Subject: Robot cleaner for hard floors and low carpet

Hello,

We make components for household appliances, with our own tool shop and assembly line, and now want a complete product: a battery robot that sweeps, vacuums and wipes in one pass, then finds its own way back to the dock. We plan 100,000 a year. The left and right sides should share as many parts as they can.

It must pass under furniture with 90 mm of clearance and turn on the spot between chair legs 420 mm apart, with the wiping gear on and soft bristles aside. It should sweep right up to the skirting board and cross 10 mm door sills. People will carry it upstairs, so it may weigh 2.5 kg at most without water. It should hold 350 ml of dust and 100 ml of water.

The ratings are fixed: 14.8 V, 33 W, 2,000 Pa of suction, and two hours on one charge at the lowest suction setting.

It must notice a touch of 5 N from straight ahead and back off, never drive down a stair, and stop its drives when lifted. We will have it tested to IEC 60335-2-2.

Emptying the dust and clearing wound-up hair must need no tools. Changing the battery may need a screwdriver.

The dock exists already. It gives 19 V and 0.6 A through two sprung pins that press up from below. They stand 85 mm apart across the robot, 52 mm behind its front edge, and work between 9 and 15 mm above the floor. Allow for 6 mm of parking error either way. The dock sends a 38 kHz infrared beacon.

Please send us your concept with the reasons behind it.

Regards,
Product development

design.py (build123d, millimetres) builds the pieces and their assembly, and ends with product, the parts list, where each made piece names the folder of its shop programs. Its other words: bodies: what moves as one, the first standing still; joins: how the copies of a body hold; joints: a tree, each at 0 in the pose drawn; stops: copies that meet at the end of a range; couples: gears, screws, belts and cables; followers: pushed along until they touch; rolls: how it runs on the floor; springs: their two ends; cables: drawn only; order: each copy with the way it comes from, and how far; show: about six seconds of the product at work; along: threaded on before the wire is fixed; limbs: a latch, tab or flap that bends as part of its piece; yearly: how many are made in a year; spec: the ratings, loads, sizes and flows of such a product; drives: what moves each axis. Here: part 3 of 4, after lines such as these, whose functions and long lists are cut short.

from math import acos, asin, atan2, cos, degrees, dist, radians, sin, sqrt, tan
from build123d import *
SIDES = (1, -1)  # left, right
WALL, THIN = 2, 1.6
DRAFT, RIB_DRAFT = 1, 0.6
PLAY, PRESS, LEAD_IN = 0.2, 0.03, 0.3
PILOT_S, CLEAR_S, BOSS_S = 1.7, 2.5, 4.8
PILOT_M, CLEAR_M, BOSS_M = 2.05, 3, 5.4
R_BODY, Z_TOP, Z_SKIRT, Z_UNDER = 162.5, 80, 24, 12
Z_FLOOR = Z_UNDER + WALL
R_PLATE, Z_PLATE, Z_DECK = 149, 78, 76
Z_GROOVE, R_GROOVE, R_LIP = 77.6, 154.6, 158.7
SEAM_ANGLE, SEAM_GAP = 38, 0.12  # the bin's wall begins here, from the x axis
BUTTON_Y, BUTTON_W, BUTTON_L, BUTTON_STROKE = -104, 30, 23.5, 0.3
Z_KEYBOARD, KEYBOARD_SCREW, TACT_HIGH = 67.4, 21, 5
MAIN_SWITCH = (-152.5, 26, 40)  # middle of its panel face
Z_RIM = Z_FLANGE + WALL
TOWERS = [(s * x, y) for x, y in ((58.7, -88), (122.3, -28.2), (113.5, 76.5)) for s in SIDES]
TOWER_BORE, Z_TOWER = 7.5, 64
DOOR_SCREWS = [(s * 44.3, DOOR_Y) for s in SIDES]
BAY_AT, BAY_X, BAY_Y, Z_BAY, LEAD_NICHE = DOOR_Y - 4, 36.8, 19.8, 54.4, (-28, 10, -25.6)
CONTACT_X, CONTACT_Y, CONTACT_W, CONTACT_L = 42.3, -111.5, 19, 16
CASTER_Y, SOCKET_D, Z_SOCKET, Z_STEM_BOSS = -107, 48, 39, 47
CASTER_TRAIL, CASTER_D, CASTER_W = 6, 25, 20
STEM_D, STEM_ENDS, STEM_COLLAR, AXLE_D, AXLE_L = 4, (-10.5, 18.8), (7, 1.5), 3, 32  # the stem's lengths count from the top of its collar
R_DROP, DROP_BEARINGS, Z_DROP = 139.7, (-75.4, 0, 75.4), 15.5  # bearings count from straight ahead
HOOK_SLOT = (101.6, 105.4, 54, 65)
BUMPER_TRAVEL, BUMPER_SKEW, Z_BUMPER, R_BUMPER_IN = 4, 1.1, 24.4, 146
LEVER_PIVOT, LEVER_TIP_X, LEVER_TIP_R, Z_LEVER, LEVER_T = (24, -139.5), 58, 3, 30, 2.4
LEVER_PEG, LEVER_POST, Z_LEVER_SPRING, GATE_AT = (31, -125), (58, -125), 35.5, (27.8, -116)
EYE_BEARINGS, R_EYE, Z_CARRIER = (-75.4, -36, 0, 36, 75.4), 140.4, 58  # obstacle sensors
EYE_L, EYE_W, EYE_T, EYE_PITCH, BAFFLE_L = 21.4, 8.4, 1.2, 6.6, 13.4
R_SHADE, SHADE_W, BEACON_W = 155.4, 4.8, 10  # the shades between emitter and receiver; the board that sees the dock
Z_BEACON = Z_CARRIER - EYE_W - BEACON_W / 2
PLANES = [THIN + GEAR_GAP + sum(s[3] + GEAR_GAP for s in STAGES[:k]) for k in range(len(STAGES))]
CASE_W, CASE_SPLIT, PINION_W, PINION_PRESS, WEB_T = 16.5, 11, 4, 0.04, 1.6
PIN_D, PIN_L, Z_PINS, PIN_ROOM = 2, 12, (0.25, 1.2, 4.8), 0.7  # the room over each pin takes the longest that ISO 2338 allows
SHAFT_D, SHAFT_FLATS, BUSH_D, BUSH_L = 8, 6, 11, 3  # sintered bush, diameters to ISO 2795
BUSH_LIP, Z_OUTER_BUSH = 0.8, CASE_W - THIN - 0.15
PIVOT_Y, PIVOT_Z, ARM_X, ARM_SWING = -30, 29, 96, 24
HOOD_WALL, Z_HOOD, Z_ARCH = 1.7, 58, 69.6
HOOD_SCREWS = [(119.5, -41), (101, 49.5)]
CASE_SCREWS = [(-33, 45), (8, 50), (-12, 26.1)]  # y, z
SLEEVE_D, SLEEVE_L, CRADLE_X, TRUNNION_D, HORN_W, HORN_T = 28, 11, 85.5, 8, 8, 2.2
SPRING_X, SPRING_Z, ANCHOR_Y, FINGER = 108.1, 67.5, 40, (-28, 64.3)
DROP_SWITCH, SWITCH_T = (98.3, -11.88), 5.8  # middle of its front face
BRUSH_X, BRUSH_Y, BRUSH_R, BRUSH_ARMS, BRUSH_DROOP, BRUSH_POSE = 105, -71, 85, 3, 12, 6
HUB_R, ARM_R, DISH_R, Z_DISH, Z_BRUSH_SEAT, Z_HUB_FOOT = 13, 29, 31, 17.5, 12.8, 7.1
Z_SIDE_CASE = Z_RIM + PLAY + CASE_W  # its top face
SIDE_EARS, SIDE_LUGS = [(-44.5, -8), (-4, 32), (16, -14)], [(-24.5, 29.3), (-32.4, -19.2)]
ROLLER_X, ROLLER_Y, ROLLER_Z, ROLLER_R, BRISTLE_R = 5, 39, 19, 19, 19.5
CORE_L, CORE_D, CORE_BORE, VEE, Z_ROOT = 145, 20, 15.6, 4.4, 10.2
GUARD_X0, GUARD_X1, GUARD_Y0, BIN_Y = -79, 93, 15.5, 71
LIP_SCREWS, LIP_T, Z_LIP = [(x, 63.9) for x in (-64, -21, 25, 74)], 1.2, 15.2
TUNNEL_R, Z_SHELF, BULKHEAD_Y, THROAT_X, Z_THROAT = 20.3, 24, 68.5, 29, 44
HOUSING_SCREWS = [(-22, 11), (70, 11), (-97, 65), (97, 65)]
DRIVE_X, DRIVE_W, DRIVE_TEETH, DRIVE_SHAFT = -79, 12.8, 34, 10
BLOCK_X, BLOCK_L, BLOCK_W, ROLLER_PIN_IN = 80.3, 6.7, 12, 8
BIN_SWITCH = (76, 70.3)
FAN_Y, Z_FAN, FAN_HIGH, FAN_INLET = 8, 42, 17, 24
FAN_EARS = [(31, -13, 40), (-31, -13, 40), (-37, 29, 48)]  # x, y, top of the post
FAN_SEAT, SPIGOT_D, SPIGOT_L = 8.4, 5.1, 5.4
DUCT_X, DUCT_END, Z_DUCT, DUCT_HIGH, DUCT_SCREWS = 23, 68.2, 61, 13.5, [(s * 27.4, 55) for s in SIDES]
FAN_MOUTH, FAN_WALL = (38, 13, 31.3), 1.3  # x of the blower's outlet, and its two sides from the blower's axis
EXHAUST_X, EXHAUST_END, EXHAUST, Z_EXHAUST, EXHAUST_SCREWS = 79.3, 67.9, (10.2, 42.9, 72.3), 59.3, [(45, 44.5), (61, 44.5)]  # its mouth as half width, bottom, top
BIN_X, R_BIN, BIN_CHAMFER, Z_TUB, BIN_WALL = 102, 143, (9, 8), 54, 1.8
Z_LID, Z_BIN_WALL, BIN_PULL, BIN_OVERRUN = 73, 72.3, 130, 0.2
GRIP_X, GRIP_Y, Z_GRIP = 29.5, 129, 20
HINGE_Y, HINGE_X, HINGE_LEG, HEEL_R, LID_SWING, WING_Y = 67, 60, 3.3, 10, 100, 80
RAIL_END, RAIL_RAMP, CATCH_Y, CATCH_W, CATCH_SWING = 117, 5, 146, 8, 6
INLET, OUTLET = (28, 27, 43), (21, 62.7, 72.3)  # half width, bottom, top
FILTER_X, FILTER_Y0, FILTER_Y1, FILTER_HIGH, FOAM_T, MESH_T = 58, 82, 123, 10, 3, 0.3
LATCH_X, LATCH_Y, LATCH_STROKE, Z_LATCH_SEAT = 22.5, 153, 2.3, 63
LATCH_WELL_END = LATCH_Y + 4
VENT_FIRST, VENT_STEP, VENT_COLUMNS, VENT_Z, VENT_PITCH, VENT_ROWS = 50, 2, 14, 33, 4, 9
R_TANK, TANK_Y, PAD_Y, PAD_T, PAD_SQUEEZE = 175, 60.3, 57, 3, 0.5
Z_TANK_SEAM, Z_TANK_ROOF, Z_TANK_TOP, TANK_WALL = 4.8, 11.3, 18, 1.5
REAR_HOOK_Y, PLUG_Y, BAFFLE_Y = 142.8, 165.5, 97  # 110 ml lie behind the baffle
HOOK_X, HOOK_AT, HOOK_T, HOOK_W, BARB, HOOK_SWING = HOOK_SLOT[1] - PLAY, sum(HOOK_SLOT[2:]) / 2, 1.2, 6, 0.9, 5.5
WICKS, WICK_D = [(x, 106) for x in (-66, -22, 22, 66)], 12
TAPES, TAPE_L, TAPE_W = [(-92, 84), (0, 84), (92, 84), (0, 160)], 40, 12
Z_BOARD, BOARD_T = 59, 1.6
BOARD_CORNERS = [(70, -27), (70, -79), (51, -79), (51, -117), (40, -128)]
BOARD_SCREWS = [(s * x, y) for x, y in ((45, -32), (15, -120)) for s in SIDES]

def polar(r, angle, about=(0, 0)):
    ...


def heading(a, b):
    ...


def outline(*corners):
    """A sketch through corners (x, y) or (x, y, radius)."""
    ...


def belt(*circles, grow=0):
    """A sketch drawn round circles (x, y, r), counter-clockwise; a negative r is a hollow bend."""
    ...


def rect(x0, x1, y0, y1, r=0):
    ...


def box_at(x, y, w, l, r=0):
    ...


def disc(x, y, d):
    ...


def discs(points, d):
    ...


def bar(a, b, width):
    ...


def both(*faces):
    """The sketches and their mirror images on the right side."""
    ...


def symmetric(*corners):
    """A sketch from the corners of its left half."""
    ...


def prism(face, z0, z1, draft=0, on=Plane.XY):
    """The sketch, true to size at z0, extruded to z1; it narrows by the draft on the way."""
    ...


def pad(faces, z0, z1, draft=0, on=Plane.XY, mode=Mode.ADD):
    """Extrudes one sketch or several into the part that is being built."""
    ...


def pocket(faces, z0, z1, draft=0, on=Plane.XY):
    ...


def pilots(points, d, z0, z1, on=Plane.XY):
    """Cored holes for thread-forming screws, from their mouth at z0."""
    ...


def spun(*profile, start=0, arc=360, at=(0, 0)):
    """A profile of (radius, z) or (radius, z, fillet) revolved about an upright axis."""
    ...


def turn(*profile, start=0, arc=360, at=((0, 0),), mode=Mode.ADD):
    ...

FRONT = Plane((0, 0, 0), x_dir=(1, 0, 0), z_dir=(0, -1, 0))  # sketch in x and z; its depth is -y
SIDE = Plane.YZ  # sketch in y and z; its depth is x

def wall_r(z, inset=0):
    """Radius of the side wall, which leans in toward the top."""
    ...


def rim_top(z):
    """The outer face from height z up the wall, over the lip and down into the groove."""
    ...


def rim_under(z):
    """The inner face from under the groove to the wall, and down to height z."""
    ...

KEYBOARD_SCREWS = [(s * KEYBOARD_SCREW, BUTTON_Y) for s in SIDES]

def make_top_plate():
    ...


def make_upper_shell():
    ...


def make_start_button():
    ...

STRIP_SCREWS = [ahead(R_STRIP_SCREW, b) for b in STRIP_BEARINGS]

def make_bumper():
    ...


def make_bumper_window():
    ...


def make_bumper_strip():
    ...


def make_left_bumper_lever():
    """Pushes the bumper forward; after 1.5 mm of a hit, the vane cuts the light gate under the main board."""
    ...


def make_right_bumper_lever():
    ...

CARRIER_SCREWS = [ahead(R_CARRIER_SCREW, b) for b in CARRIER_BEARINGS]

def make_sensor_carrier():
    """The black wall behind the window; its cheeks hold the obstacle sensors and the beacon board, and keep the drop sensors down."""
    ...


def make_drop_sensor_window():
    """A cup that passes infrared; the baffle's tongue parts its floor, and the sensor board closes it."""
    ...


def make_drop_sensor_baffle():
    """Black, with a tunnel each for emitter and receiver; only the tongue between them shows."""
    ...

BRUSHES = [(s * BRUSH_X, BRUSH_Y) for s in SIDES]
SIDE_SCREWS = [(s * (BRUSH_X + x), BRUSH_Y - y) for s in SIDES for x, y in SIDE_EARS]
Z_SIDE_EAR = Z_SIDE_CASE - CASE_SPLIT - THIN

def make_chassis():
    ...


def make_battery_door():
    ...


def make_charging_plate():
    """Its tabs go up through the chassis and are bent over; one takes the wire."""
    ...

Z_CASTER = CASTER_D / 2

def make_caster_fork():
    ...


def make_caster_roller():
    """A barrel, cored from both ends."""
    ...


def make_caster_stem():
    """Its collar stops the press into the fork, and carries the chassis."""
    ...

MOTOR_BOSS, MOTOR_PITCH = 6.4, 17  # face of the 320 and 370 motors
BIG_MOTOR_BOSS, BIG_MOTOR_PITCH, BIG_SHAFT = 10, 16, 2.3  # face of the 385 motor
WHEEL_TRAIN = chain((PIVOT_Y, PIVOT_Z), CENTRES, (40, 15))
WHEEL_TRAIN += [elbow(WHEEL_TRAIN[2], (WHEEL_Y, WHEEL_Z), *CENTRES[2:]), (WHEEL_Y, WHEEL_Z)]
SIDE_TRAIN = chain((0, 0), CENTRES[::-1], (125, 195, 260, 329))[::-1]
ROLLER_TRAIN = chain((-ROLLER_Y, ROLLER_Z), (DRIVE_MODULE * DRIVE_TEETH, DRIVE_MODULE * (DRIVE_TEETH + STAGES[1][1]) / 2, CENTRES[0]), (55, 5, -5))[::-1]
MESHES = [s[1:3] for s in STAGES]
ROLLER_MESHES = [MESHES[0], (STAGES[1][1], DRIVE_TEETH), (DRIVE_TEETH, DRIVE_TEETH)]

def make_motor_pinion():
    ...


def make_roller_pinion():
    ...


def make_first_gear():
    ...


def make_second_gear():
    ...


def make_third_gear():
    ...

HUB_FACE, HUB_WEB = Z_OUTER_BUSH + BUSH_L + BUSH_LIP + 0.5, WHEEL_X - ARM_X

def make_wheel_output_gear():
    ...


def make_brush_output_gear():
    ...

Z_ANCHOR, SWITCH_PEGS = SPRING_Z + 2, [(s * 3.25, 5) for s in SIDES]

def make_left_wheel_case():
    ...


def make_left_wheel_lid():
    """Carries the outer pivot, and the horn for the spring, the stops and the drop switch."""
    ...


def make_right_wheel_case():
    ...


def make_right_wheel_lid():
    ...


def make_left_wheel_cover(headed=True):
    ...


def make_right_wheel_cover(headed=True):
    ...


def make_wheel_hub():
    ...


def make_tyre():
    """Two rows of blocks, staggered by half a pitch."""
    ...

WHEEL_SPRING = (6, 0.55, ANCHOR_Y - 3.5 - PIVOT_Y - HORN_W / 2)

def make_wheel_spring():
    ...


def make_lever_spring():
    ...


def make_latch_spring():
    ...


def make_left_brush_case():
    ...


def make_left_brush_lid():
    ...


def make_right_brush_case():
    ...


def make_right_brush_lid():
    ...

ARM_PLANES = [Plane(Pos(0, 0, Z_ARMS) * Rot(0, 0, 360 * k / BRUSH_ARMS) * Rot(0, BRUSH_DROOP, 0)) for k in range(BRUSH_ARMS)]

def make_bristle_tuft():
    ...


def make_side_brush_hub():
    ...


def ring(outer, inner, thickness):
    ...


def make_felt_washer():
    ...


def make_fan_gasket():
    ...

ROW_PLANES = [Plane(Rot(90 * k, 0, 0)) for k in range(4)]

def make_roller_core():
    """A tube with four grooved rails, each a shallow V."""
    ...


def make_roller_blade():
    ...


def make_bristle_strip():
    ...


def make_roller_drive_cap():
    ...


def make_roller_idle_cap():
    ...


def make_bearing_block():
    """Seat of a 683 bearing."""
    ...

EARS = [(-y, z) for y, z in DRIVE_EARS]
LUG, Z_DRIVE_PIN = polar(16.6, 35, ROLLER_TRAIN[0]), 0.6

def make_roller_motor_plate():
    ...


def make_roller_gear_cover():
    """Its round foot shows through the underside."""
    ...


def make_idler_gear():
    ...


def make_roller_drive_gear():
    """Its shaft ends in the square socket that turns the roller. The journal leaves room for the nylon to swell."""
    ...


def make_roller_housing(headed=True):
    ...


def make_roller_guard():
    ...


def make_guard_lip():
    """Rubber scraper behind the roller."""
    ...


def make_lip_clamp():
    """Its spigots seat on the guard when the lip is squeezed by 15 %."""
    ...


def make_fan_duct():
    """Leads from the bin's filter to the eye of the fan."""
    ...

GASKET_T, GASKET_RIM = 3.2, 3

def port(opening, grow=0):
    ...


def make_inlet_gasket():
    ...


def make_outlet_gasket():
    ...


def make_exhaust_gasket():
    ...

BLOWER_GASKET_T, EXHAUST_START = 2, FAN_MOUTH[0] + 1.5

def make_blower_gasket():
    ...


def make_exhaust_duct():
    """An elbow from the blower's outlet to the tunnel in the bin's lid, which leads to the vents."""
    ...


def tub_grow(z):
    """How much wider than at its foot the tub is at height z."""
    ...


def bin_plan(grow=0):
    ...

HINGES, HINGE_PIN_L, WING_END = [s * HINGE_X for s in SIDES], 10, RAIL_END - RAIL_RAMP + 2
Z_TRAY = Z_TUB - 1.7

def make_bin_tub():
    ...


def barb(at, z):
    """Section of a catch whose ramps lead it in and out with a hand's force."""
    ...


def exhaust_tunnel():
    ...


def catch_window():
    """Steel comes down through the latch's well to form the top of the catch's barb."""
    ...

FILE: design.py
def make_bin_lid():
    """Covers the filter, and carries the rear of the dished rim and the latch."""
    top, deck = tub_grow(Z_TUB), Z_LID + WALL
    sector = lambda inset: dict(start=SEAM_ANGLE + SEAM_GAP + inset, arc=180 - 2 * (SEAM_ANGLE + SEAM_GAP + inset))
    heel = polar(HEEL_R, -degrees(acos((BIN_Y - tub_grow(Z_TUB - HEEL_R) - 1 - HINGE_Y) / HEEL_R)) - LID_SWING, (HINGE_Y, Z_TUB))
    knuckle = belt((*heel, 1), (HINGE_Y, Z_TUB, 2.7), (BIN_Y - 0.6, Z_TUB + 3, 0.5), (BIN_Y - 0.3, Z_LID + 1, 0.5), (heel[0] - 0.8, Z_LID + 1, 0.5))
    with BuildPart() as p:
        turn(*rim_top(Z_LID), (R_PLATE + 0.4, Z_GROOVE), (R_PLATE + 0.3, deck), (R_BIN - 3, deck), (R_BIN - 3, Z_LID), **sector(0))
        pocket(rect(-LATCH_X - 0.3, LATCH_X + 0.3, R_PLATE - 5, 170), Z_TOP + 1, deck, DRAFT)
        for start in (SEAM_ANGLE + 0.8, 99.6):
            turn((R_PLATE + 2, Z_LID), (R_PLATE + 2.2, Z_GROOVE - WALL), *rim_under(Z_LID), start=start, arc=79.6 - SEAM_ANGLE, mode=Mode.SUBTRACT)
        pad([bin_plan(top + 0.25)] + [rect(x - 2.3, x + 2.3, heel[0] - 1.6, BIN_Y + 1) for x in HINGES], Z_LID, deck)
        for x in (80, -81.4):  # runners under the shell's deck, with a ramp in front
            pad(outline((BIN_Y + 0.5, deck), (112, deck), (112, Z_DECK - PLAY), (BIN_Y + 4, Z_DECK - PLAY)), x, x + 1.4, on=SIDE)
        pad(bin_plan(top + 0.2), Z_LID, Z_TUB, RIB_DRAFT)
        pocket(bin_plan(top - BIN_WALL), Z_TUB, Z_LID, RIB_DRAFT)
        for x in HINGES:
            add(prism(knuckle, x - 3, x + 3, on=SIDE) & prism(rect(x - 1.9, x + 1.9, 50, 80), Z_LID, 45, RIB_DRAFT))
        pocket(disc(HINGE_Y, Z_TUB, PIN_D + 0.2), -BIN_X, BIN_X, on=SIDE)
        # ribs that hold the filter down, and the well of the latch
        pad([box_at(x, (FILTER_Y0 + FILTER_Y1) / 2, 1.3, FILTER_Y1 - FILTER_Y0 - 2) for x in (1 - FILTER_X, FILTER_X - 1)], Z_LID, Z_TUB + MESH_T + FOAM_T + FILTER_HIGH - 0.5, DRAFT)
        pad(rect(-12.6, 12.6, 137.2, LATCH_Y + 5.4, 2), Z_LID, Z_LATCH_SEAT - THIN, RIB_DRAFT)
        pocket(rect(-11, 11, 138.8, LATCH_WELL_END, 0.6), deck, Z_LATCH_SEAT, RIB_DRAFT)
        pocket(disc(0, LATCH_Y, BOSS_M + 0.1), Z_LATCH_SEAT - THIN, Z_LATCH_SEAT)
        pocket(port(OUTLET), -BIN_Y + 1.5, -BIN_Y - 2, on=FRONT)
        # a catch under the well snaps below the tub's lip, and keeps the lid shut out of the robot
        root, lip = Z_LATCH_SEAT - THIN, Z_TUB - BIN_WALL
        pad(rect(-CATCH_W / 2, CATCH_W / 2, CATCH_Y, CATCH_Y + HOOK_T + 0.1), root, lip - 2.6, RIB_DRAFT)
        pad(barb(0, 0).rotate(Axis.Z, 180).translate((CATCH_Y, lip)), 0.4 - CATCH_W / 2, CATCH_W / 2 - 0.4, on=SIDE)
        pocket(catch_window(), root, Z_LATCH_SEAT)
        # a closed tunnel leads the exhaust past the filter to the room behind the tub
        pad((box_at(EXHAUST_X, 100, 2 * (EXHAUST[0] + THIN), 100) & bin_plan(top - 0.8)).face(), Z_LID, Z_EXHAUST - 1.4, RIB_DRAFT)
        add(exhaust_tunnel(), mode=Mode.SUBTRACT)
    return p.part


def make_bin_latch():
    """Pressed down, its two hooks leave their slots in the shell's deck."""
    under = Z_LID + WALL + LATCH_STROKE
    with BuildPart() as p:
        turn((R_PLATE + 0.5, under), (wall_r(under), under), (wall_r(Z_TOP), Z_TOP, 0.8), (R_LIP, Z_TOP), (R_PLATE + 0.5, Z_TOP - 0.8, 0.5), start=75, arc=30)
        pad(rect(-LATCH_X, LATCH_X, 0, 200), Z_LID, Z_TOP + 1, mode=Mode.INTERSECT)
        pad(both(rect(5, 10.5, R_PLATE + 0.1, R_PLATE + 3)), under, under - 2.8)
        pad(both(rect(5, 10.5, 139, R_PLATE + 3)), under - 2.8, under - 4.8)
        # two heels slide on the well's rear wall, and keep the latch upright as the deck rides over its ramps
        pad(both(rect(7, 7 + THIN, R_PLATE + 2, LATCH_WELL_END - PLAY)), under, under - 4.8, RIB_DRAFT)
        for x in (5, -10.5):
            pad(outline((139, under - 2.8), (143, under - 2.8), (143, Z_PLATE - 0.5), (141.8, Z_PLATE - 0.5), (139, Z_DECK - 0.4)), x, x + 5.5, on=SIDE)
        pad(disc(0, LATCH_Y, BOSS_M), under, Z_LATCH_SEAT - THIN, RIB_DRAFT)
        pilots([(0, LATCH_Y)], PILOT_M, Z_LATCH_SEAT - THIN, under)
    return p.part


def vents():
    """Two patches of exhaust holes, smaller toward their borders."""
    holes = []
    for column in range(VENT_COLUMNS):
        for row in range(VENT_ROWS):
            border = min(column, VENT_COLUMNS - 1 - column, row, VENT_ROWS - 1 - row, 2)
            x = wall_r(VENT_Z + row * VENT_PITCH) * cos(radians(VENT_FIRST + column * VENT_STEP))
            holes += [disc(s * x, VENT_Z + row * VENT_PITCH, 1.2 + 0.3 * border) for s in SIDES]
    return holes


BIN_SKIRT = [(R_BIN + tub_grow(Z_FLOOR), Z_UNDER), (150, Z_UNDER + 0.3, 1), (157.5, 22.5), (160, Z_SKIRT - 0.2), (R_BODY, Z_SKIRT)]


def make_bin_rear_wall():
    inner = [(wall_r(Z_SKIRT + 2, WALL), Z_SKIRT + 2), (159, Z_SKIRT + 1.4), (156, 23.8), (149, Z_FLOOR + 0.2), (R_BIN + tub_grow(Z_FLOOR), Z_FLOOR - PLAY)]
    with BuildPart() as p:
        # four ribs are welded to the tub
        pad(both(rect(GRIP_X + 3, GRIP_X + 4.6, 15, 40)), -R_BODY, -R_BIN + 8, RIB_DRAFT, FRONT)
        pad(both(rect(BIN_X - 1.3, BIN_X + 0.4, 14.6, Z_BIN_WALL - 0.4)), -126, -WING_Y, RIB_DRAFT, FRONT)
        pocket(both(rect(BIN_X - 5, BIN_X + 2, Z_TUB - BIN_WALL - 0.5, Z_TUB + 0.5)), -WING_Y - 15, -WING_END - PLAY, RIB_DRAFT, FRONT)
        turn((R_BIN + tub_grow(Z_FLOOR), Z_FLOOR), (150, Z_FLOOR), (R_BODY - 5, Z_SKIRT - 0.5), (R_BODY - 1.5, Z_SKIRT + 1), (wall_r(Z_LID, 1.2), Z_LID), (R_BIN + 1, Z_LID), (R_BIN + 1, Z_TUB - 1), (R_BIN + tub_grow(Z_TUB - 1), Z_TUB - 1),
             arc=180, mode=Mode.INTERSECT)
        turn(*BIN_SKIRT, (wall_r(Z_BIN_WALL), Z_BIN_WALL - 0.1), (wall_r(Z_BIN_WALL, WALL), Z_BIN_WALL - 0.2), *inner, start=SEAM_ANGLE + SEAM_GAP, arc=180 - 2 * (SEAM_ANGLE + SEAM_GAP))
        pocket(vents(), -R_BODY - 1, -110, on=FRONT)
    return p.part


def filter_plan(grow=0):
    return rect(-FILTER_X - grow, FILTER_X + grow, FILTER_Y0 - grow, FILTER_Y1 + grow, 3 + grow)


SEAL_W, SEAL_SQUEEZE, SEAL_LEAD = 2.2, 0.4, 25


def tray_plan(grow):
    return bin_plan(tub_grow(Z_TRAY) - BIN_WALL + grow)


def make_tray_seal():
    """A soft rim moulded onto the tray."""
    with BuildPart() as p:
        pad(tray_plan(SEAL_SQUEEZE), Z_TUB, Z_TRAY, SEAL_LEAD)
        pad(tray_plan(SEAL_SQUEEZE), Z_TUB, Z_TUB + 2, 14)
        pocket(tray_plan(-SEAL_W), Z_TRAY, Z_TUB)
        pocket(tray_plan(-0.8), Z_TUB, Z_TUB + 2, -2)
    return p.part


def make_filter_tray():
    """Lies in the mouth of the tub."""
    cell = 2 * FILTER_X / 6
    with BuildPart() as p:
        pad(tray_plan(-SEAL_W), Z_TRAY, Z_TUB)
        pad(filter_plan(2.7), Z_TUB, Z_TUB + 12, RIB_DRAFT)
        pocket(filter_plan(1.05), Z_TUB + 12, Z_TUB, RIB_DRAFT)
        middle = (FILTER_Y0 + FILTER_Y1) / 2
        pocket([box_at(cell * (k - 2.5), middle + s * 9.6, cell - 3, 16.8, 1.5) for k in range(6) for s in SIDES], Z_TRAY, Z_TUB)
    return p.part


def make_foam_prefilter():
    with BuildPart() as p:
        pad(filter_plan(0.7), 0, FOAM_T)
    return p.part


FLAP_T = 0.5


def make_inlet_flap():
    """Rubber that hangs over the inlet and keeps the dirt in."""
    x, z0, z1 = INLET
    with BuildPart() as p:
        pad(rect(-x - 2, x + 2, z0 - 2, z1 + 6, 2), 0, FLAP_T)
    return p.part


# ---------------------------------------------------------------- water tank and pad

def tank_plan(grow=0, front=TANK_Y):
    left = [(96, front + 3, 3), (107, 65.5, -8), (*polar(R_TANK - 18, 38.8), 18)]
    return belt(*left, (0, 0, R_TANK), *((-x, y, r) for x, y, r in left[::-1]), grow=grow)


def under_body(drop=0):
    """What the tank keeps clear of: the underside and its skirt."""
    return spun((0, Z_TANK_ROOF - drop), (151 + drop / 2, Z_TANK_ROOF - drop, 1), (158.5 + drop * 1.2, 21.5), (0, 21.5), start=-90)


def hook_well(grow=0):
    return box_at(0, REAR_HOOK_Y - 1, 15 + 2 * grow, 8 + 2 * grow, 1.5 + grow)


def filler(grow=0):
    return bar((-4, PLUG_Y), (4, PLUG_Y), 7 + 2 * grow)


def water_plan(inset=0):
    return (tank_plan(-TANK_WALL - inset) & rect(-200, 200, BAFFLE_Y + TANK_WALL + inset, 200)).face()


TANK_POSTS = [(s * 46, 122) for s in SIDES]


def make_tank_top():
    with BuildPart() as p:
        pad(tank_plan(), Z_TANK_SEAM, Z_TANK_TOP, DRAFT)
        add(under_body(), mode=Mode.SUBTRACT)
        # the water's room, and a dry one ahead of it
        for plan in (water_plan(), (tank_plan(-TANK_WALL) & rect(-200, 200, 0, BAFFLE_Y)).face()):
            add(prism(plan, Z_TANK_SEAM, Z_TANK_TOP - TANK_WALL, DRAFT) - under_body(TANK_WALL), mode=Mode.SUBTRACT)
        # a dry well for the rear hook, and posts that are welded to the base
        pad([hook_well(TANK_WALL)] + discs(TANK_POSTS, 2.4), Z_TANK_ROOF - 1, Z_TANK_SEAM, DRAFT)
        pocket(hook_well(), Z_TANK_ROOF, Z_TANK_SEAM, DRAFT)
        pocket(filler(), Z_TANK_TOP - 3, Z_TANK_TOP)
        # two lugs in the bin's finger recess keep the bin from being pulled against the rear hook
        pad(both(rect(19.2, 20.8, GRIP_Y + 0.5, GRIP_Y + 9)), Z_TANK_ROOF, Z_UNDER + 3.5, DRAFT)
    return p.part


def make_tank_base():
    z0, z1 = PAD_T, Z_TANK_SEAM
    with BuildPart() as p:
        pad([tank_plan()] + both(rect(97, HOOK_X, HOOK_SLOT[2] + 0.1, 76)), z0, z1)
        # a tongue finds the top for welding
        pad((water_plan(0.15) - water_plan(1.15)).face(), z1, z1 + 1)
        # three hooks: two for the chassis, one for the bin's wall
        pad(both(rect(HOOK_X - HOOK_T, HOOK_X, HOOK_AT - HOOK_W / 2, HOOK_AT + HOOK_W / 2)), z1, Z_FLOOR + 2.6, RIB_DRAFT)
        pad(both(barb(HOOK_X, Z_FLOOR)), -HOOK_AT - 2.6, -HOOK_AT + 2.6, on=FRONT)
        pad(rect(-HOOK_W / 2, HOOK_W / 2, REAR_HOOK_Y - HOOK_T, REAR_HOOK_Y), z1, Z_FLOOR - PLAY + 2.6, RIB_DRAFT)
        pad(barb(REAR_HOOK_Y, Z_FLOOR - 0.15), -2.6, 2.6, on=SIDE)
        pocket(rect(-3.8, 3.8, REAR_HOOK_Y, REAR_HOOK_Y + 1.8), z0, z1)
        pad(both(rect(97.2, 98.6, HOOK_SLOT[2] + 1.2, TANK_Y - 0.3)), z1, Z_UNDER, DRAFT)
        # a channel round each side hook takes the pushes fore and aft
        channel = box_at(HOOK_X - 1.75, HOOK_AT, 3.4, 10.7) - box_at(HOOK_X, HOOK_AT, 4.6, 8.1)
        pad(both(channel.face()), z1, Z_FLOOR, RIB_DRAFT)
        # seats of the wicks with their drip holes, and of the hook tapes
        pocket(discs(WICKS, WICK_D - 0.4) + [box_at(*at, TAPE_L + 0.4, TAPE_W + 0.4, 1) for at in TAPES], z0, z0 + 0.7)
        pocket(discs(WICKS, 1.2), z0, z1)
    return p.part


def make_fill_plug():
    """A bead holds it under the tank's roof; a pinhole lets in air as the water drips out."""
    with BuildPart() as p:
        pad(bar((-9, PLUG_Y), (9, PLUG_Y), 11), Z_TANK_TOP, Z_TANK_TOP + 1.2)
        pad(filler(0.2), Z_TANK_TOP, Z_TANK_TOP - TANK_WALL)
        pad(filler(0.5), Z_TANK_TOP - TANK_WALL, Z_TANK_TOP - 3, 20)
        pocket(filler(-1.3), Z_TANK_TOP - 3, Z_TANK_TOP)
        pocket(disc(0, PLUG_Y, 0.8), Z_TANK_TOP, Z_TANK_TOP + 1.2)
    return p.part


WICK_T = 1


def make_drip_wick():
    with BuildPart() as p:
        Cylinder(WICK_D / 2, WICK_T, align=(Align.CENTER, Align.CENTER, Align.MIN))
    return p.part


def pad_plan():
    return tank_plan(0.6, PAD_Y + 0.6)


def make_mop_pad():
    """Thicker than its room under the tank, so that it presses on the floor."""
    with BuildPart() as p:
        pad(pad_plan(), 0, PAD_T + PAD_SQUEEZE)
    return p.part


# ---------------------------------------------------------------- boards

def board(face, thickness, holes=(), d=0):
    with BuildPart() as p:
        pad(face, 0, thickness)
        if holes:
            pocket(discs(holes, d), 0, thickness)
    return p.part


KEYBOARD_L, KEYBOARD_W = 50, 22


def make_main_board():
    return board(symmetric(*((x, y, 1.5) for x, y in BOARD_CORNERS[::-1])), BOARD_T, BOARD_SCREWS, CLEAR_M)


def make_button_board():
    return board(box_at(0, 0, KEYBOARD_L, KEYBOARD_W, 2), BOARD_T, [(s * KEYBOARD_SCREW, 0) for s in SIDES], CLEAR_S)


def make_infrared_board():
    return board(box_at(0, 0, EYE_L, EYE_W, 2.7), EYE_T)


def make_beacon_board():
    return board(box_at(0, 0, EYE_L, BEACON_W, 1), EYE_T)


# ---------------------------------------------------------------- bought parts

FLANGE = (7, 0.6)  # of the washer-head screws


def tapping_screw(d, length, flanged=False):
    head, high = 1.9 * d, 0.83 * d
    with BuildPart() as p:
        turn((0, -length), (0.1 * d, -length), (d / 2, 0.8 * d - length), (d / 2, 0), (head / 2, 0), (head / 2, 0.58 * high), (0.33 * head, high), (0, high))
        if flanged:
            pad(disc(0, 0, FLANGE[0]), 0, FLANGE[1])
        pocket([box_at(0, 0, d, 0.22 * d), box_at(0, 0, 0.22 * d, d)], high, 0.46 * high)
    return p.part


def make_motor_screw():
    with BuildPart() as p:
        turn((0, -4), (0.95, -4), (1.25, -3.7), (1.25, 0), (2.5, 0), (2.5, 0.94), (1.45, 2.1), (0, 2.1))
        pocket([box_at(0, 0, 2.5, 0.55), box_at(0, 0, 0.55, 2.5)], 2.1, 0.85)
    return p.part


def dowel(d, length):
    with BuildPart() as p:
        Cylinder(d / 2, length, align=(Align.CENTER, Align.CENTER, Align.MIN))
        chamfer(p.edges().filter_by(GeomType.CIRCLE), d / 10)
    return p.part


def sintered_bush(outer, inner):
    with BuildPart() as p:
        add(ring(outer, inner, BUSH_L))
        chamfer(p.edges().filter_by(GeomType.CIRCLE), 0.2)
    return p.part


def motor(d, length, pitch, shaft, boss, hall=False):
    """A brushed can motor with two tapped holes in its face and, on the wheels, a Hall board on its tail."""
    with BuildPart() as p:
        turn((0, -length), (d / 2, -length, 0.6), (d / 2, 0, 1), (boss / 2, 0), (boss / 2, THIN), (0, THIN))
        pad(disc(0, 0, 7), -length, -length - 1.5)
        pad([box_at(0, s * (d / 2 - 3.5), 2, 0.6) for s in SIDES], -length, -length - 3.5)
        if hall:
            pad(disc(0, 0, d - 1.5), -length - 1.5, -length - 2.7)
            pad([box_at(8.2, 0, 4, 10), box_at(-7.6, 0, 2, 4)], -length - 2.7, -length - 6.5)
        pocket(disc(0, 0, shaft + 0.06), -length - 5, THIN)
        pocket([disc(0, s * pitch / 2, 2.5) for s in SIDES], 0, -3.5)
    return p.part


def rotor(length, shaft, magnet=False):
    with BuildPart() as p:
        pad(disc(0, 0, shaft), -length - (6.5 if magnet else 1.5), PLANES[0] + PINION_W)
        if magnet:
            pad(disc(0, 0, 11), -length - 3.7, -length - 6.2)
    return p.part


WHEEL_MOTOR, BRUSH_MOTOR = (24.4, 30.8, MOTOR_PITCH, PIN_D, MOTOR_BOSS), (24.4, 18.4, MOTOR_PITCH, PIN_D, MOTOR_BOSS)
ROLLER_MOTOR = (27.7, 37.8, BIG_MOTOR_PITCH, BIG_SHAFT, BIG_MOTOR_BOSS)


def make_fan():
    """The blower's volute and motor, about its own axis; its outlet points to the left."""
    volute = lambda g: [belt((0.5, -1, 28), (-1, 1.5, 30), grow=g), rect(0, FAN_MOUTH[0], FAN_MOUTH[1] - g, FAN_MOUTH[2] + g)]
    with BuildPart() as p:
        pad(volute(0), Z_FAN, Z_FAN + FAN_HIGH)
        pad(disc(0, 0, 28), Z_FAN, Z_FAN - 7)
        for x, y, z in FAN_EARS:
            at = (x, y - FAN_Y)
            pad(bar(at, polar(26, heading((0, 0), at)), 11), z + 2, z + 4)
            pocket(disc(*at, 7), z, z + 6)
        pocket(volute(-FAN_WALL), Z_FAN + FAN_WALL, Z_FAN + FAN_HIGH - FAN_WALL)
        pocket(disc(0, 0, FAN_INLET), Z_FAN + 5, Z_FAN + FAN_HIGH)
        pocket(disc(0, 0, 3.06), Z_FAN - 5.5, Z_FAN + 2)
    return p.part


def make_impeller():
    z0, z1 = Z_FAN + 2, Z_FAN + FAN_HIGH - 2
    blade = outline((11, -0.4), (18, 4), (22.3, 9.6), (21.8, 10.2), (17.4, 4.6), (10.7, 0.4))
    with BuildPart() as p:
        turn((0, Z_FAN - 5.3), (1.5, Z_FAN - 5.3), (1.5, z0), (24.5, z0), (24.5, z0 + 1), (9, z0 + 1), (3, z0 + 7), (0, z0 + 7))
        pad([blade.rotate(Axis.Z, 360 * k / 11) for k in range(11)], z0 + 1, z1 - 1)
        turn((FAN_INLET / 2, z1 - 1), (24.5, z1 - 1), (24.5, z1), (FAN_INLET / 2, z1))
    return p.part


def make_grommet():
    with BuildPart() as p:
        turn((2.5, 0), (5, 0, 0.6), (5, 2), (3.5, 2), (3.5, 4), (5, 4), (5, 6, 0.6), (2.5, 6))
    return p.part


CELL_D, PACK_L, PACK_PAD = 18.8, 70, 2  # 18650 cells in their sleeve


def make_battery():
    with BuildPart() as p:
        pad(box_at(0, CELL_D, 2 * CELL_D, 2 * CELL_D, CELL_D / 2), -PACK_L / 2, PACK_L / 2, on=SIDE)
    return p.part


def make_battery_pad():
    with BuildPart() as p:
        pad(box_at(0, 0, 40, 16, 2), 0, PACK_PAD)
    return p.part


TOGGLE_PIVOT, TOGGLE_L, TOGGLE_FREE = (-5.4, -0.15), 12.8, 17  # the hinge lever of a D2F-L; it trips 6.8 +-1.5 from the holes, and lies flat at 5.3


def make_microswitch():
    """Lies on its side; its lever is toward -y."""
    with BuildPart() as p:
        pad(rect(-6.4, 6.4, 0, 6.5), 0, SWITCH_T)
        pad([box_at(x, 7.5, 0.9, 3) for x in (-5, 0, 5)], 2.7, 3.1)
        pocket(discs(SWITCH_PEGS, 2), 0, SWITCH_T)
        for z in (0, SWITCH_T - 1.05):
            pad(box_at(*TOGGLE_PIVOT, 2, 0.3), z, z + 1.05)
    return p.part


def make_switch_lever():
    with BuildPart() as p:
        pad([disc(0, 0, 0.29), rect(0, TOGGLE_L, -0.14, 0.14)], 1.1, SWITCH_T - 1.1)
    return p.part


def make_tact_switch():
    with BuildPart() as p:
        pad(box_at(0, 0, 6, 6), 0, 3.5)
        pocket(disc(0, 0, 3.56), 3.5, 2 - BUTTON_STROKE)
    return p.part


def make_tact_plunger():
    with BuildPart() as p:
        pad(disc(0, 0, 3.5), 2, TACT_HIGH)
    return p.part


def make_light_gate():
    with BuildPart() as p:
        pad(box_at(0, 0, 6, 13), 0, -10)
        pocket(box_at(0, 0, 6, 5), -2.5, -10)
    return p.part


def make_main_switch():
    """Panel face at z = 0; its catches lie behind a panel of 2.2."""
    with BuildPart() as p:
        pad(box_at(0, 0, 13.5, 8.4), 0, -9.5)
        pad(box_at(0, 0, 15, 10.5, 0.8), 0, 1.5)
        pad([box_at(s * 7, 0, 1.2, 5) for s in SIDES], -2.3, -5)
        pad(outline((-5.5, 1.5), (5.5, 1.5), (5.5, 4), (0, 2.2), (-5.5, 2)), -3.5, 3.5, on=FRONT)
        pad([box_at(x, 0, 0.6, 3.6) for x in (0, 4.5)], -9.5, -13.5)
    return p.part


def make_fine_filter():
    """Pleated fibre in a frame."""
    pleats = 23
    step = (2 * FILTER_X - 4) / pleats
    zigzag = [(2 - FILTER_X + k * step / 2, 1 + (FILTER_HIGH - 2.8) * (k % 2)) for k in range(2 * pleats + 1)]
    with BuildPart() as p:
        pad(filter_plan(), 0, FILTER_HIGH)
        pocket(filter_plan(-2.2), 0, FILTER_HIGH)
        pad(outline(*zigzag, *((x, z + 1.2) for x, z in zigzag[::-1])), -FILTER_Y1 + 1.5, -FILTER_Y0 - 1.5, on=FRONT)
    return p.part


def make_filter_seal():
    """Foam tape round the filter's frame, squeezed by a third in the tray's well."""
    with BuildPart() as p:
        pad(filter_plan(1.5), 0, 4)
        pocket(filter_plan(), 0, 4)
    return p.part


def make_filter_mesh():
    with BuildPart() as p:
        pad(filter_plan(0.7), 0, MESH_T)
    return p.part


def make_hook_tape():
    with BuildPart() as p:
        pad(box_at(0, 0, TAPE_L, TAPE_W, 1), 0, 0.7)
    return p.part


# ---------------------------------------------------------------- places

UP, DOWN, LEFT, RIGHT, FORE, AFT = [0, 0, 1], [0, 0, -1], [1, 0, 0], [-1, 0, 0], [0, -1, 0], [0, 1, 0]
FLIP = Rot(180, 0, 0)


def facing(origin, way, x_dir=None):
    return Plane(origin, x_dir=x_dir, z_dir=way).location


class Train:
    """A gear train in the robot: its frame, its shafts, and each gear turned into mesh with the next."""

    def __init__(self, frame, shafts, meshes, hand=1, angle=0):
        self.frame, self.hand, self.shafts = frame, hand, [(hand * x, y) for x, y in shafts]
        self.angles = [angle]
        for k in reversed(range(len(meshes))):
            line, (small, large) = heading(self.shafts[k + 1], self.shafts[k]), meshes[k]
            self.angles.insert(0, line + 180 + 180 / small - large / small * (self.angles[0] - line))
        self.axis = [round(v) for v in Plane(frame).z_dir]

    def at(self, point, z):
        return self.frame * Pos(self.hand * point[0], point[1], z)

    def gear(self, k, z):
        return self.frame * Pos(*self.shafts[k], z) * Rot(0, 0, self.angles[k])

    def motor(self):
        return self.frame * Pos(*self.shafts[0]) * Rot(0, 0, heading(*self.shafts[:2]))

    def motor_screws(self, pitch=MOTOR_PITCH):
        return [self.motor() * Pos(0, s * pitch / 2, THIN) for s in SIDES]


WHEELS = [Train(facing((s * ARM_X, 0, 0), (s, 0, 0), (0, s, 0)), WHEEL_TRAIN, MESHES, s) for s in SIDES]
SWEEPERS = [Train(facing((s * BRUSH_X, BRUSH_Y, Z_SIDE_CASE), DOWN, LEFT), SIDE_TRAIN, MESHES, s, 90 + s * BRUSH_POSE) for s in SIDES]
ROLLER_DRIVE = Train(facing((DRIVE_X, 0, 0), RIGHT, FORE), ROLLER_TRAIN, ROLLER_MESHES, angle=45)
FOUR = WHEELS + SWEEPERS
ROLLER = Pos(ROLLER_X, ROLLER_Y, ROLLER_Z) * Rot(45, 0, 0)
BRUSH_PLACES = [Pos(s * BRUSH_X, BRUSH_Y) * Rot(0, 0, -90 - s * BRUSH_POSE) for s in SIDES]
DROP_PLACES = [Rot(0, 0, b) * Pos(0, -R_DROP) for b in DROP_BEARINGS]
SWITCH_PLACES = [Pos(*DROP_SWITCH, Z_HOOD), Pos(-DROP_SWITCH[0], DROP_SWITCH[1], Z_HOOD + SWITCH_T) * Rot(0, 180, 0), Pos(*BIN_SWITCH, Z_SHELF + WALL) * Rot(0, 0, 180)]
TOGGLE_ANGLES = [TOGGLE_FREE, TOGGLE_FREE, degrees(asin((BIN_Y - tub_grow(Z_SHELF + WALL + SWITCH_T - 1.1) - BIN_SWITCH[1] + TOGGLE_PIVOT[1] - 0.14) / TOGGLE_L))]
Z_FILTER = Z_TUB + MESH_T + FOAM_T
Z_PACK = Z_FLOOR + 0.7 * PACK_PAD
FLAP_Y = BIN_Y - tub_grow(INLET[2]) + BIN_WALL
TUB_FRONT = Pos(0, BIN_Y, Z_UNDER) * Rot(RIB_DRAFT, 0, 0) * Pos(0, 0, -Z_UNDER)
LID_FRONT = Pos(0, BIN_Y - tub_grow(Z_TUB) - 0.2, Z_LID) * Rot(RIB_DRAFT, 0, 0) * Pos(0, 0, -Z_LID)
WHEEL_SPRINGS = [([s * SPRING_X, PIVOT_Y + HORN_W / 2, SPRING_Z], [s * SPRING_X, PIVOT_Y + HORN_W / 2 + WHEEL_SPRING[2], SPRING_Z]) for s in SIDES]
LEVER_SPRINGS = [([s * (LEVER_PEG[0] + 1.45), LEVER_PEG[1], Z_LEVER_SPRING], [s * (LEVER_POST[0] - 1.45), LEVER_PEG[1], Z_LEVER_SPRING]) for s in SIDES]
ANCHORS = [(s * (SPRING_X - 0.6), ANCHOR_Y) for s in SIDES]
PIVOTS = [(s * LEVER_PIVOT[0], LEVER_PIVOT[1]) for s in SIDES]

if __name__ == "__main__":
    small, medium, large = (tapping_screw(*size) for size in ((2.2, 6.5), (2.6, 8), (2.9, 9.5)))
    motor_screw, flanged = make_motor_screw(), tapping_screw(2.6, 8, flanged=True)
    pin, hinge_pin = (dowel(PIN_D, length) for length in (PIN_L, HINGE_PIN_L))
    bush, motor_pinion, baffle = sintered_bush(BUSH_D, SHAFT_D), make_motor_pinion(), make_drop_sensor_baffle()
    first, second, third = make_first_gear(), make_second_gear(), make_third_gear()
    wheel_gear, brush_gear, hub, tyre = make_wheel_output_gear(), make_brush_output_gear(), make_wheel_hub(), make_tyre()
    wheel_motor, wheel_rotor = motor(*WHEEL_MOTOR, hall=True), rotor(WHEEL_MOTOR[1], PIN_D, magnet=True)
    brush_motor, brush_rotor = motor(*BRUSH_MOTOR), rotor(BRUSH_MOTOR[1], PIN_D)
    brush_hub, tuft, felt, blade, strip = make_side_brush_hub(), make_bristle_tuft(), make_felt_washer(), make_roller_blade(), make_bristle_strip()
    wheel_spring, lever_spring, switch, toggle = make_wheel_spring(), make_lever_spring(), make_microswitch(), make_switch_lever()
    eye, drop_window, plate, gate, grommet = make_infrared_board(), make_drop_sensor_window(), make_charging_plate(), make_light_gate(), make_grommet()
    wick, tape, pack_pad = make_drip_wick(), make_hook_tape(), make_battery_pad()
    cap_x = CORE_L / 2
    assembly = Compound(children=[
        make_chassis(),  # Chassis-1
        make_upper_shell(),  # Upper shell-1
        make_top_plate(),  # Top plate-1
        *[Pos(*at, Z_TOWER - WALL) * FLIP * large for at in TOWERS],  # Shell screw
        Pos(0, BUTTON_Y) * make_start_button(),  # Start button-1
        Pos(0, BUTTON_Y, Z_KEYBOARD) * make_button_board(),  # Button board-1
        Pos(0, BUTTON_Y, Z_KEYBOARD + BOARD_T) * make_tact_switch(),  # Tact switch-1
        Pos(0, BUTTON_Y, Z_KEYBOARD + BOARD_T) * make_tact_plunger(),  # Tact switch plunger-1
        *[Pos(*at, Z_KEYBOARD) * FLIP * small for at in KEYBOARD_SCREWS],  # Button board screw
        Pos(0, 0, Z_BOARD) * make_main_board(),  # Main board-1
        *[Pos(s * GATE_AT[0], GATE_AT[1], Z_BOARD) * gate for s in SIDES],  # Light gate
        *[Pos(*at, Z_BOARD + BOARD_T) * medium for at in BOARD_SCREWS],  # Main board screw
        facing(MAIN_SWITCH, RIGHT, AFT) * make_main_switch(),  # Main switch-1
        Pos(0, BAY_AT, Z_PACK) * make_battery(),  # Battery-1
        *[Pos(0, BAY_AT, z) * pack_pad for z in (Z_FLOOR, Z_BAY - PACK_PAD)],  # Battery pad
        make_battery_door(),  # Battery door-1
        *[Pos(*at, Z_UNDER + 0.8) * FLIP * medium for at in DOOR_SCREWS],  # Door screw
        *[Pos(s * CONTACT_X, CONTACT_Y, Z_UNDER) * plate for s in SIDES],  # Charging plate
        *[place * drop_window for place in DROP_PLACES],  # Drop sensor window
        *[place * baffle for place in DROP_PLACES],  # Drop sensor baffle
        *[place * Pos(0, 0, Z_RIM) * FLIP * eye for place in DROP_PLACES],  # Drop sensor board
        make_sensor_carrier(),  # Sensor carrier-1

        *[Pos(*at, Z_RIM + 1.7) * medium for at in CARRIER_SCREWS],  # Carrier screw
        *[Rot(0, 0, b) * Pos(0, -R_EYE, Z_CARRIER - EYE_W / 2) * FRONT.location * eye for b in EYE_BEARINGS],  # Obstacle sensor board
        Pos(0, -R_EYE, Z_BEACON) * FRONT.location * make_beacon_board(),  # Beacon board-1
        make_bumper(),  # Bumper-1
        make_bumper_window(),  # Bumper window-1
        make_bumper_strip(),  # Bumper strip-1
        *[Pos(*at, Z_BUMPER - 1.2) * FLIP * small for at in STRIP_SCREWS],  # Strip screw
        make_left_bumper_lever(),  # Left bumper lever-1
        make_right_bumper_lever(),  # Right bumper lever-1
        *[facing(a, Vector(b) - Vector(a)) * lever_spring for a, b in LEVER_SPRINGS],  # Lever spring
        *[Pos(*at, Z_LEVER + 5.3) * flanged for at in PIVOTS],  # Lever screw
        Pos(0, CASTER_Y) * make_caster_fork(),  # Caster fork-1
        Pos(0, CASTER_Y, Z_SOCKET) * make_caster_stem(),  # Caster stem-1
        facing((0, CASTER_Y - CASTER_TRAIL, Z_CASTER), LEFT) * make_caster_roller(),  # Caster roller-1
        facing((-AXLE_L / 2, CASTER_Y - CASTER_TRAIL, Z_CASTER), LEFT) * dowel(AXLE_D, AXLE_L),  # Caster axle-1
        WHEELS[0].frame * make_left_wheel_case(),  # Left wheel case-1
        WHEELS[1].frame * make_right_wheel_case(),  # Right wheel case-1
        WHEELS[0].frame * make_left_wheel_lid(),  # Left wheel lid-1
        WHEELS[1].frame * make_right_wheel_lid(),  # Right wheel lid-1
        *[t.at(at, CASE_SPLIT + THIN) * small for t in WHEELS for at in CASE_SCREWS],  # Wheel case screw
        *[t.motor() * wheel_motor for t in WHEELS],  # Wheel motor
        *[t.motor() * wheel_rotor for t in WHEELS],  # Wheel motor rotor
        *[t.gear(4, 0) * wheel_gear for t in WHEELS],  # Wheel output gear
        *[t.gear(4, HUB_WEB) * hub for t in WHEELS],  # Wheel hub
        *[t.gear(4, HUB_WEB) * tyre for t in WHEELS],  # Tyre
        *[t.gear(4, HUB_WEB + WALL) * medium for t in WHEELS],  # Wheel screw
        make_left_wheel_cover(),  # Left wheel cover-1
        make_right_wheel_cover(),  # Right wheel cover-1
        *[Pos(s * x, y, PIVOT_Z + WALL) * medium for s in SIDES for x, y in HOOD_SCREWS],  # Wheel cover screw
        *[facing(a, AFT) * wheel_spring for a, b in WHEEL_SPRINGS],  # Wheel spring
        *[Pos(*at, Z_ANCHOR) * flanged for at in ANCHORS],  # Anchor screw
        *[place * switch for place in SWITCH_PLACES],  # Microswitch
        *[place * Pos(*TOGGLE_PIVOT) * Rot(0, 0, -angle) * toggle for place, angle in zip(SWITCH_PLACES, TOGGLE_ANGLES)],  # Microswitch lever
        SWEEPERS[0].frame * make_left_brush_case(),  # Left brush case-1
        SWEEPERS[1].frame * make_right_brush_case(),  # Right brush case-1
        SWEEPERS[0].frame * make_left_brush_lid(),  # Left brush lid-1
        SWEEPERS[1].frame * make_right_brush_lid(),  # Right brush lid-1
        *[Pos(*at, Z_SIDE_EAR + 2 * THIN) * large for at in SIDE_SCREWS],  # Brush case screw
        *[t.at(at, CASE_SPLIT + THIN) * small for t in SWEEPERS for at in SIDE_LUGS],  # Brush lid screw
        *[t.motor() * brush_motor for t in SWEEPERS],  # Brush motor
        *[t.motor() * brush_rotor for t in SWEEPERS],  # Brush motor rotor
        *[t.gear(4, 0) * brush_gear for t in SWEEPERS],  # Brush output gear
        *[Pos(*at, Z_DISH + WALL) * felt for at in BRUSHES],  # Felt washer
        *[place * brush_hub for place in BRUSH_PLACES],  # Side brush hub
        *[place * arm.location * tuft for place in BRUSH_PLACES for arm in ARM_PLANES],  # Bristle tuft
        *[Pos(*at, Z_BRUSH_SEAT - 1.5) * FLIP * medium for at in BRUSHES],  # Side brush screw
        *[t.gear(0, PLANES[0]) * motor_pinion for t in FOUR],  # Motor pinion
        *[t.gear(1, PLANES[0]) * first for t in FOUR + [ROLLER_DRIVE]],  # First gear
        *[t.gear(2, PLANES[1]) * second for t in FOUR],  # Second gear
        *[t.gear(3, PLANES[2]) * third for t in FOUR],  # Third gear
        *[t.gear(k, z) * pin for t in FOUR for k, z in enumerate(Z_PINS, 1)],  # Gear pin
        *[t.gear(4, z) * bush for t in FOUR for z in (BUSH_LIP, Z_OUTER_BUSH)],  # Bush
        *[place * motor_screw for t in FOUR for place in t.motor_screws()],  # Motor screw
        *[place * motor_screw for place in ROLLER_DRIVE.motor_screws(BIG_MOTOR_PITCH)],  # Motor screw
        make_roller_housing(),  # Roller housing-1
        *[Pos(*at, Z_SHELF + WALL) * medium for at in HOUSING_SCREWS],  # Housing screw
        ROLLER_DRIVE.frame * make_roller_motor_plate(),  # Roller motor plate-1
        ROLLER_DRIVE.frame * make_roller_gear_cover(),  # Roller gear cover-1
        *[ROLLER_DRIVE.at(at, 2 * THIN) * large for at in EARS],  # Roller drive screw
        ROLLER_DRIVE.at(LUG, 2 * THIN) * small,  # Gear cover screw-1
        ROLLER_DRIVE.motor() * motor(*ROLLER_MOTOR),  # Roller motor-1
        ROLLER_DRIVE.motor() * rotor(ROLLER_MOTOR[1], BIG_SHAFT),  # Roller motor rotor-1
        ROLLER_DRIVE.gear(0, PLANES[0]) * make_roller_pinion(),  # Roller pinion-1
        ROLLER_DRIVE.gear(2, PLANES[1]) * make_idler_gear(),  # Idler gear-1
        ROLLER_DRIVE.gear(3, 0) * make_roller_drive_gear(),  # Roller drive gear-1
        ROLLER_DRIVE.gear(3, BUSH_LIP) * sintered_bush(DRIVE_SHAFT + 3, DRIVE_SHAFT),  # Roller bush-1
        *[ROLLER_DRIVE.gear(k, Z_DRIVE_PIN) * pin for k in (1, 2)],  # Roller gear pin
        ROLLER * make_roller_core(),  # Roller core-1
        *[ROLLER * row.location * blade for row in ROW_PLANES[0::2]],  # Roller blade
        *[ROLLER * row.location * strip for row in ROW_PLANES[1::2]],  # Bristle strip
        ROLLER * facing((-cap_x, 0, 0), RIGHT, (0, 0, 1)) * make_roller_drive_cap(),  # Roller drive cap-1
        ROLLER * facing((cap_x, 0, 0), LEFT, AFT) * make_roller_idle_cap(),  # Roller idle cap-1
        facing((BLOCK_X - ROLLER_PIN_IN, ROLLER_Y, ROLLER_Z), LEFT) * dowel(AXLE_D, 12),  # Roller pin-1
        facing((BLOCK_X, ROLLER_Y, ROLLER_Z), LEFT) * ring(4.3, AXLE_D, 3),  # Roller bearing inner ring-1
        facing((BLOCK_X, ROLLER_Y, ROLLER_Z), LEFT) * ring(7, 4.4, 3),  # Roller bearing outer ring-1
        facing((BLOCK_X, ROLLER_Y, ROLLER_Z), LEFT, AFT) * make_bearing_block(),  # Bearing block-1
        make_roller_guard(),  # Roller guard-1
        make_guard_lip(),  # Guard lip-1
        make_lip_clamp(),  # Lip clamp-1
        *[Pos(*at, Z_UNDER + 1.9) * FLIP * small for at in LIP_SCREWS],  # Lip screw
        Pos(0, FAN_Y) * make_fan(),  # Fan-1
        Pos(0, FAN_Y) * make_impeller(),  # Fan impeller-1
        *[Pos(*at) * grommet for at in FAN_EARS],  # Fan grommet
        *[Pos(x, y, z + SPIGOT_L) * flanged for x, y, z in FAN_EARS],  # Fan screw
        Pos(0, FAN_Y, Z_FAN + FAN_HIGH) * make_fan_gasket(),  # Fan gasket-1
        make_fan_duct(),  # Fan duct-1
        *[Pos(*at, Z_DUCT + WALL) * medium for at in DUCT_SCREWS],  # Duct screw
        make_exhaust_duct(),  # Exhaust duct-1
        *[Pos(*at, Z_EXHAUST) * medium for at in EXHAUST_SCREWS],  # Duct screw
        Pos(EXHAUST_START - BLOWER_GASKET_T, 0) * SIDE.location * make_blower_gasket(),  # Blower gasket-1
        Pos(EXHAUST_X, EXHAUST_END + GASKET_T) * FRONT.location * make_exhaust_gasket(),  # Exhaust gasket-1
        make_bin_tub(),  # Bin tub-1
        make_bin_rear_wall(),  # Bin rear wall-1
        make_bin_lid(),  # Bin lid-1
        *[facing((x - HINGE_PIN_L / 2, HINGE_Y, Z_TUB), LEFT) * hinge_pin for x in HINGES],  # Hinge pin
        make_bin_latch(),  # Bin latch-1
        Pos(0, LATCH_Y, Z_LATCH_SEAT) * make_latch_spring(),  # Latch spring-1
        Pos(0, LATCH_Y, Z_LATCH_SEAT - THIN) * FLIP * flanged,  # Latch screw-1
        TUB_FRONT * FRONT.location * make_inlet_gasket(),  # Inlet gasket-1
        LID_FRONT * FRONT.location * make_outlet_gasket(),  # Outlet gasket-1
        TUB_FRONT * Pos(0, BIN_WALL + FLAP_T) * FRONT.location * make_inlet_flap(),  # Inlet flap-1
        make_filter_tray(),  # Filter tray-1
        make_tray_seal(),  # Tray seal-1
        Pos(0, 0, Z_TUB) * make_filter_mesh(),  # Filter mesh-1
        Pos(0, 0, Z_TUB + MESH_T) * make_foam_prefilter(),  # Foam prefilter-1
        Pos(0, 0, Z_FILTER - 0.5) * make_fine_filter(),  # Fine filter-1
        Pos(0, 0, Z_FILTER + 3) * make_filter_seal(),  # Filter seal-1
        make_tank_top(),  # Tank top-1
        make_tank_base(),  # Tank base-1
        make_fill_plug(),  # Fill plug-1
        *[Pos(*at, PAD_T + 0.7 - WICK_T) * wick for at in WICKS],  # Drip wick
        *[Pos(*at, PAD_T) * tape for at in TAPES],  # Hook tape
        make_mop_pad(),  # Mop pad-1
    ])


# ---------------------------------------------------------------- product

WHITE, GREY, BLACK = "#f4f4f2 plastic", "#bdbec8 plastic", "#1c1c1e plastic"
NATURAL, SMOKED, BLUE = "#ece8dc plastic", "#3a3634 plastic", "#1590c8 plastic"
POM, PIN_STEEL = "acetal (POM)", {"material": "stainless steel 304", "finish": "steel"}
MICROSWITCH = "microswitch D2F-01L with hinge lever, 30 V 0.1 A"
# The blower's driver holds its power: it runs at 15000 rpm in free flow, and reaches its top speed and pressure with the mouth shut
BLOWER = "brushless blower motor 14.4 V 16 W 21000 rpm 2000 Pa, with fan wheel, driver and speed encoder output"


def made(material, finish, *titles, **more):
    return {title: {"folder": title.lower().replace(" ", "_"), "material": material, "finish": finish, **more} for title in titles}


def bought(name, *titles, **more):
    return {title: {"bought": name, **more} for title in titles}


def bought_motor(title, name, sizes, grams):
    holes = [{"male": False, "d": 2.5, "pitch": 0.45, "from": [0, s * sizes[2] / 2, 0], "to": [0, s * sizes[2] / 2, -3.5]} for s in SIDES]
    return {**bought(name, title, material="steel", finish="zinc steel", grams=grams, threads=holes), **bought(name, title + " rotor", material="steel", finish="blackened steel")}


def copies(title, *numbers):
    return [f"{title}-{n}" for n in numbers]


def run(title, first, count):
    return copies(title, *range(first, first + count))


def put(what, way=None, travel=0, **more):
    return {"put": what if isinstance(what, list) else [what], **({"from": way, "travel": travel} if way else {}), **more}


def back(way):
    return [-v for v in way]


def place(location):
    return [round(v, 4) for v in location.position]


bodies, joins, joints, couples, stops, followers, groups = {"chassis": []}, [], [], [], [], [], []


def joint(name, kind, on, members, at, axis, **more):
    bodies[name] = members
    joints.append({"name": name, "type": kind, "on": on, "moves": name, "at": list(at), "axis": axis, **more})


def lever_switch(name, n, pressed_by):
    at, angle = SWITCH_PLACES[n - 1] * Pos(*TOGGLE_PIVOT, SWITCH_T / 2), round(TOGGLE_ANGLES[n - 1], 2)
    joint(name, "hinge", "chassis", [f"Microswitch lever-{n}"], place(at), [round(v) for v in Plane(at).z_dir], range=[angle - TOGGLE_FREE, angle])
    followers.append({"joint": name, "between": [f"Microswitch lever-{n}", pressed_by], "toward": -1})


def gear_train(name, train, on, axis, stages, meshes):
    """Hinges and couples of the shafts between a motor and the joint that it drives; stages lists their copies, gear first."""
    shafts = [f"{name} motor"] + [f"{name} gear {k}" for k in range(1, len(meshes))] + [name]
    for k, shaft in enumerate(shafts):
        joint(shaft, "hinge", on, stages[k], place(train.gear(k, PLANES[min(k, 3)])), axis)
    for k in reversed(range(len(meshes))):
        couples.append({"follows": shafts[k], "drive": shafts[k + 1], "ratio": -meshes[k][1] / meshes[k][0], "between": [stages[k][0], stages[k + 1][0]]})


def gearbox(n, name, case, lid, motor_title, motor_n, output, on, axis):
    """Wheel and side brush gearboxes share their gears, pins and bushes. Gives the case's copies and the steps that build it."""
    way, can, shaft = FOUR[n - 1].axis, f"{motor_title}-{motor_n}", f"{motor_title} rotor-{motor_n}"
    gears = [f"{title}-{n}" for title in ("Motor pinion", "First gear", "Second gear", "Third gear")]
    pins, bushes, screws = run("Gear pin", 3 * n - 2, 3), run("Bush", 2 * n - 1, 2), run("Motor screw", 2 * n - 1, 2)
    gear_train(name, FOUR[n - 1], on, axis, [[gears[0], shaft], *([g] for g in gears[1:]), output], MESHES)
    joins.extend([[gears[0], shaft, "press"], [bushes[0], case, "press"], [bushes[1], lid, "press"], *([pin, case, "press"] for pin in pins)])
    steps = [put(case), put(bushes[0], way, 15), put([can, shaft], back(way), 12), put(screws, way, 18), put(pins, way, 18),
             *(put(gear, way, 20) for gear in gears), put(output[0], way, 20), put(f"@{name} lid", way, 30)]
    groups.append({"group": f"{name} lid", "steps": [put(lid), put(bushes[1], back(way), 15)]})
    return [case, lid, can, *pins, *bushes, *screws], steps


for n, (s, side) in enumerate(zip(SIDES, ("left", "right")), 1):
    Side, out = side.capitalize(), [s, 0, 0]
    # wheel module
    arm, lid, screws = f"{side} arm", f"{Side} wheel lid-1", run("Wheel case screw", 3 * n - 2, 3)
    joint(arm, "hinge", "chassis", [], (s * ARM_X, PIVOT_Y, PIVOT_Z), RIGHT, range=[0, ARM_SWING], lifted=True)
    wheel = [f"{title}-{n}" for title in ("Wheel output gear", "Wheel hub", "Tyre", "Wheel screw")]
    members, steps = gearbox(n, f"{side} wheel", f"{Side} wheel case-1", lid, "Wheel motor", n, wheel, arm, LEFT)
    bodies[arm] += members + screws
    joins.append([wheel[2], wheel[1], "overmould"])
    stops += [{"joint": arm, "at": at, "between": [lid, f"{Side} wheel cover-1"]} for at in (0, ARM_SWING)]
    groups += [{"group": f"{side} wheel", "steps": [put(wheel[1]), put(wheel[2], out, 20)]},
               {"group": f"{side} wheel module", "steps": steps + [put(screws, out, 12), put(f"@{side} wheel", out, 25), put(wheel[3], out, 18)]}]
    lever_switch(f"{side} lift switch", n, lid)
    joins.append([f"{Side} wheel cover-1", f"Microswitch-{n}", "stake"])
    groups.append({"group": f"{side} wheel cover", "steps": [put(f"{Side} wheel cover-1"), put([f"Microswitch-{n}", f"Microswitch lever-{n}"], UP, 20)]})
    # side brush
    tufts = run("Bristle tuft", 3 * n - 2, 3)
    brush = [f"Brush output gear-{n}", f"Side brush hub-{n}", f"Side brush screw-{n}", *tufts]
    members, steps = gearbox(n + 2, f"{side} brush", f"{Side} brush case-1", f"{Side} brush lid-1", "Brush motor", n, brush, "chassis", [0, 0, -s])
    joins += [[brush[1], tuft, "overmould"] for tuft in tufts]
    groups += [{"group": f"{side} brush drive", "steps": steps + [put(run("Brush lid screw", 2 * n - 1, 2), DOWN, 12)]}, {"group": f"{side} brush", "steps": [put(tufts), put(brush[1], UP, 20)]}]
    # bumper lever
    joint(f"{side} lever", "hinge", "chassis", [f"{Side} bumper lever-1"], (*PIVOTS[n - 1], Z_LEVER + 2.5), [0, 0, s], range=[0, 7])
    followers.append({"joint": f"{side} lever", "between": [f"{Side} bumper lever-1", "Bumper-1"], "toward": -1})

ROWS = run("Roller blade", 1, 2) + run("Bristle strip", 1, 2)
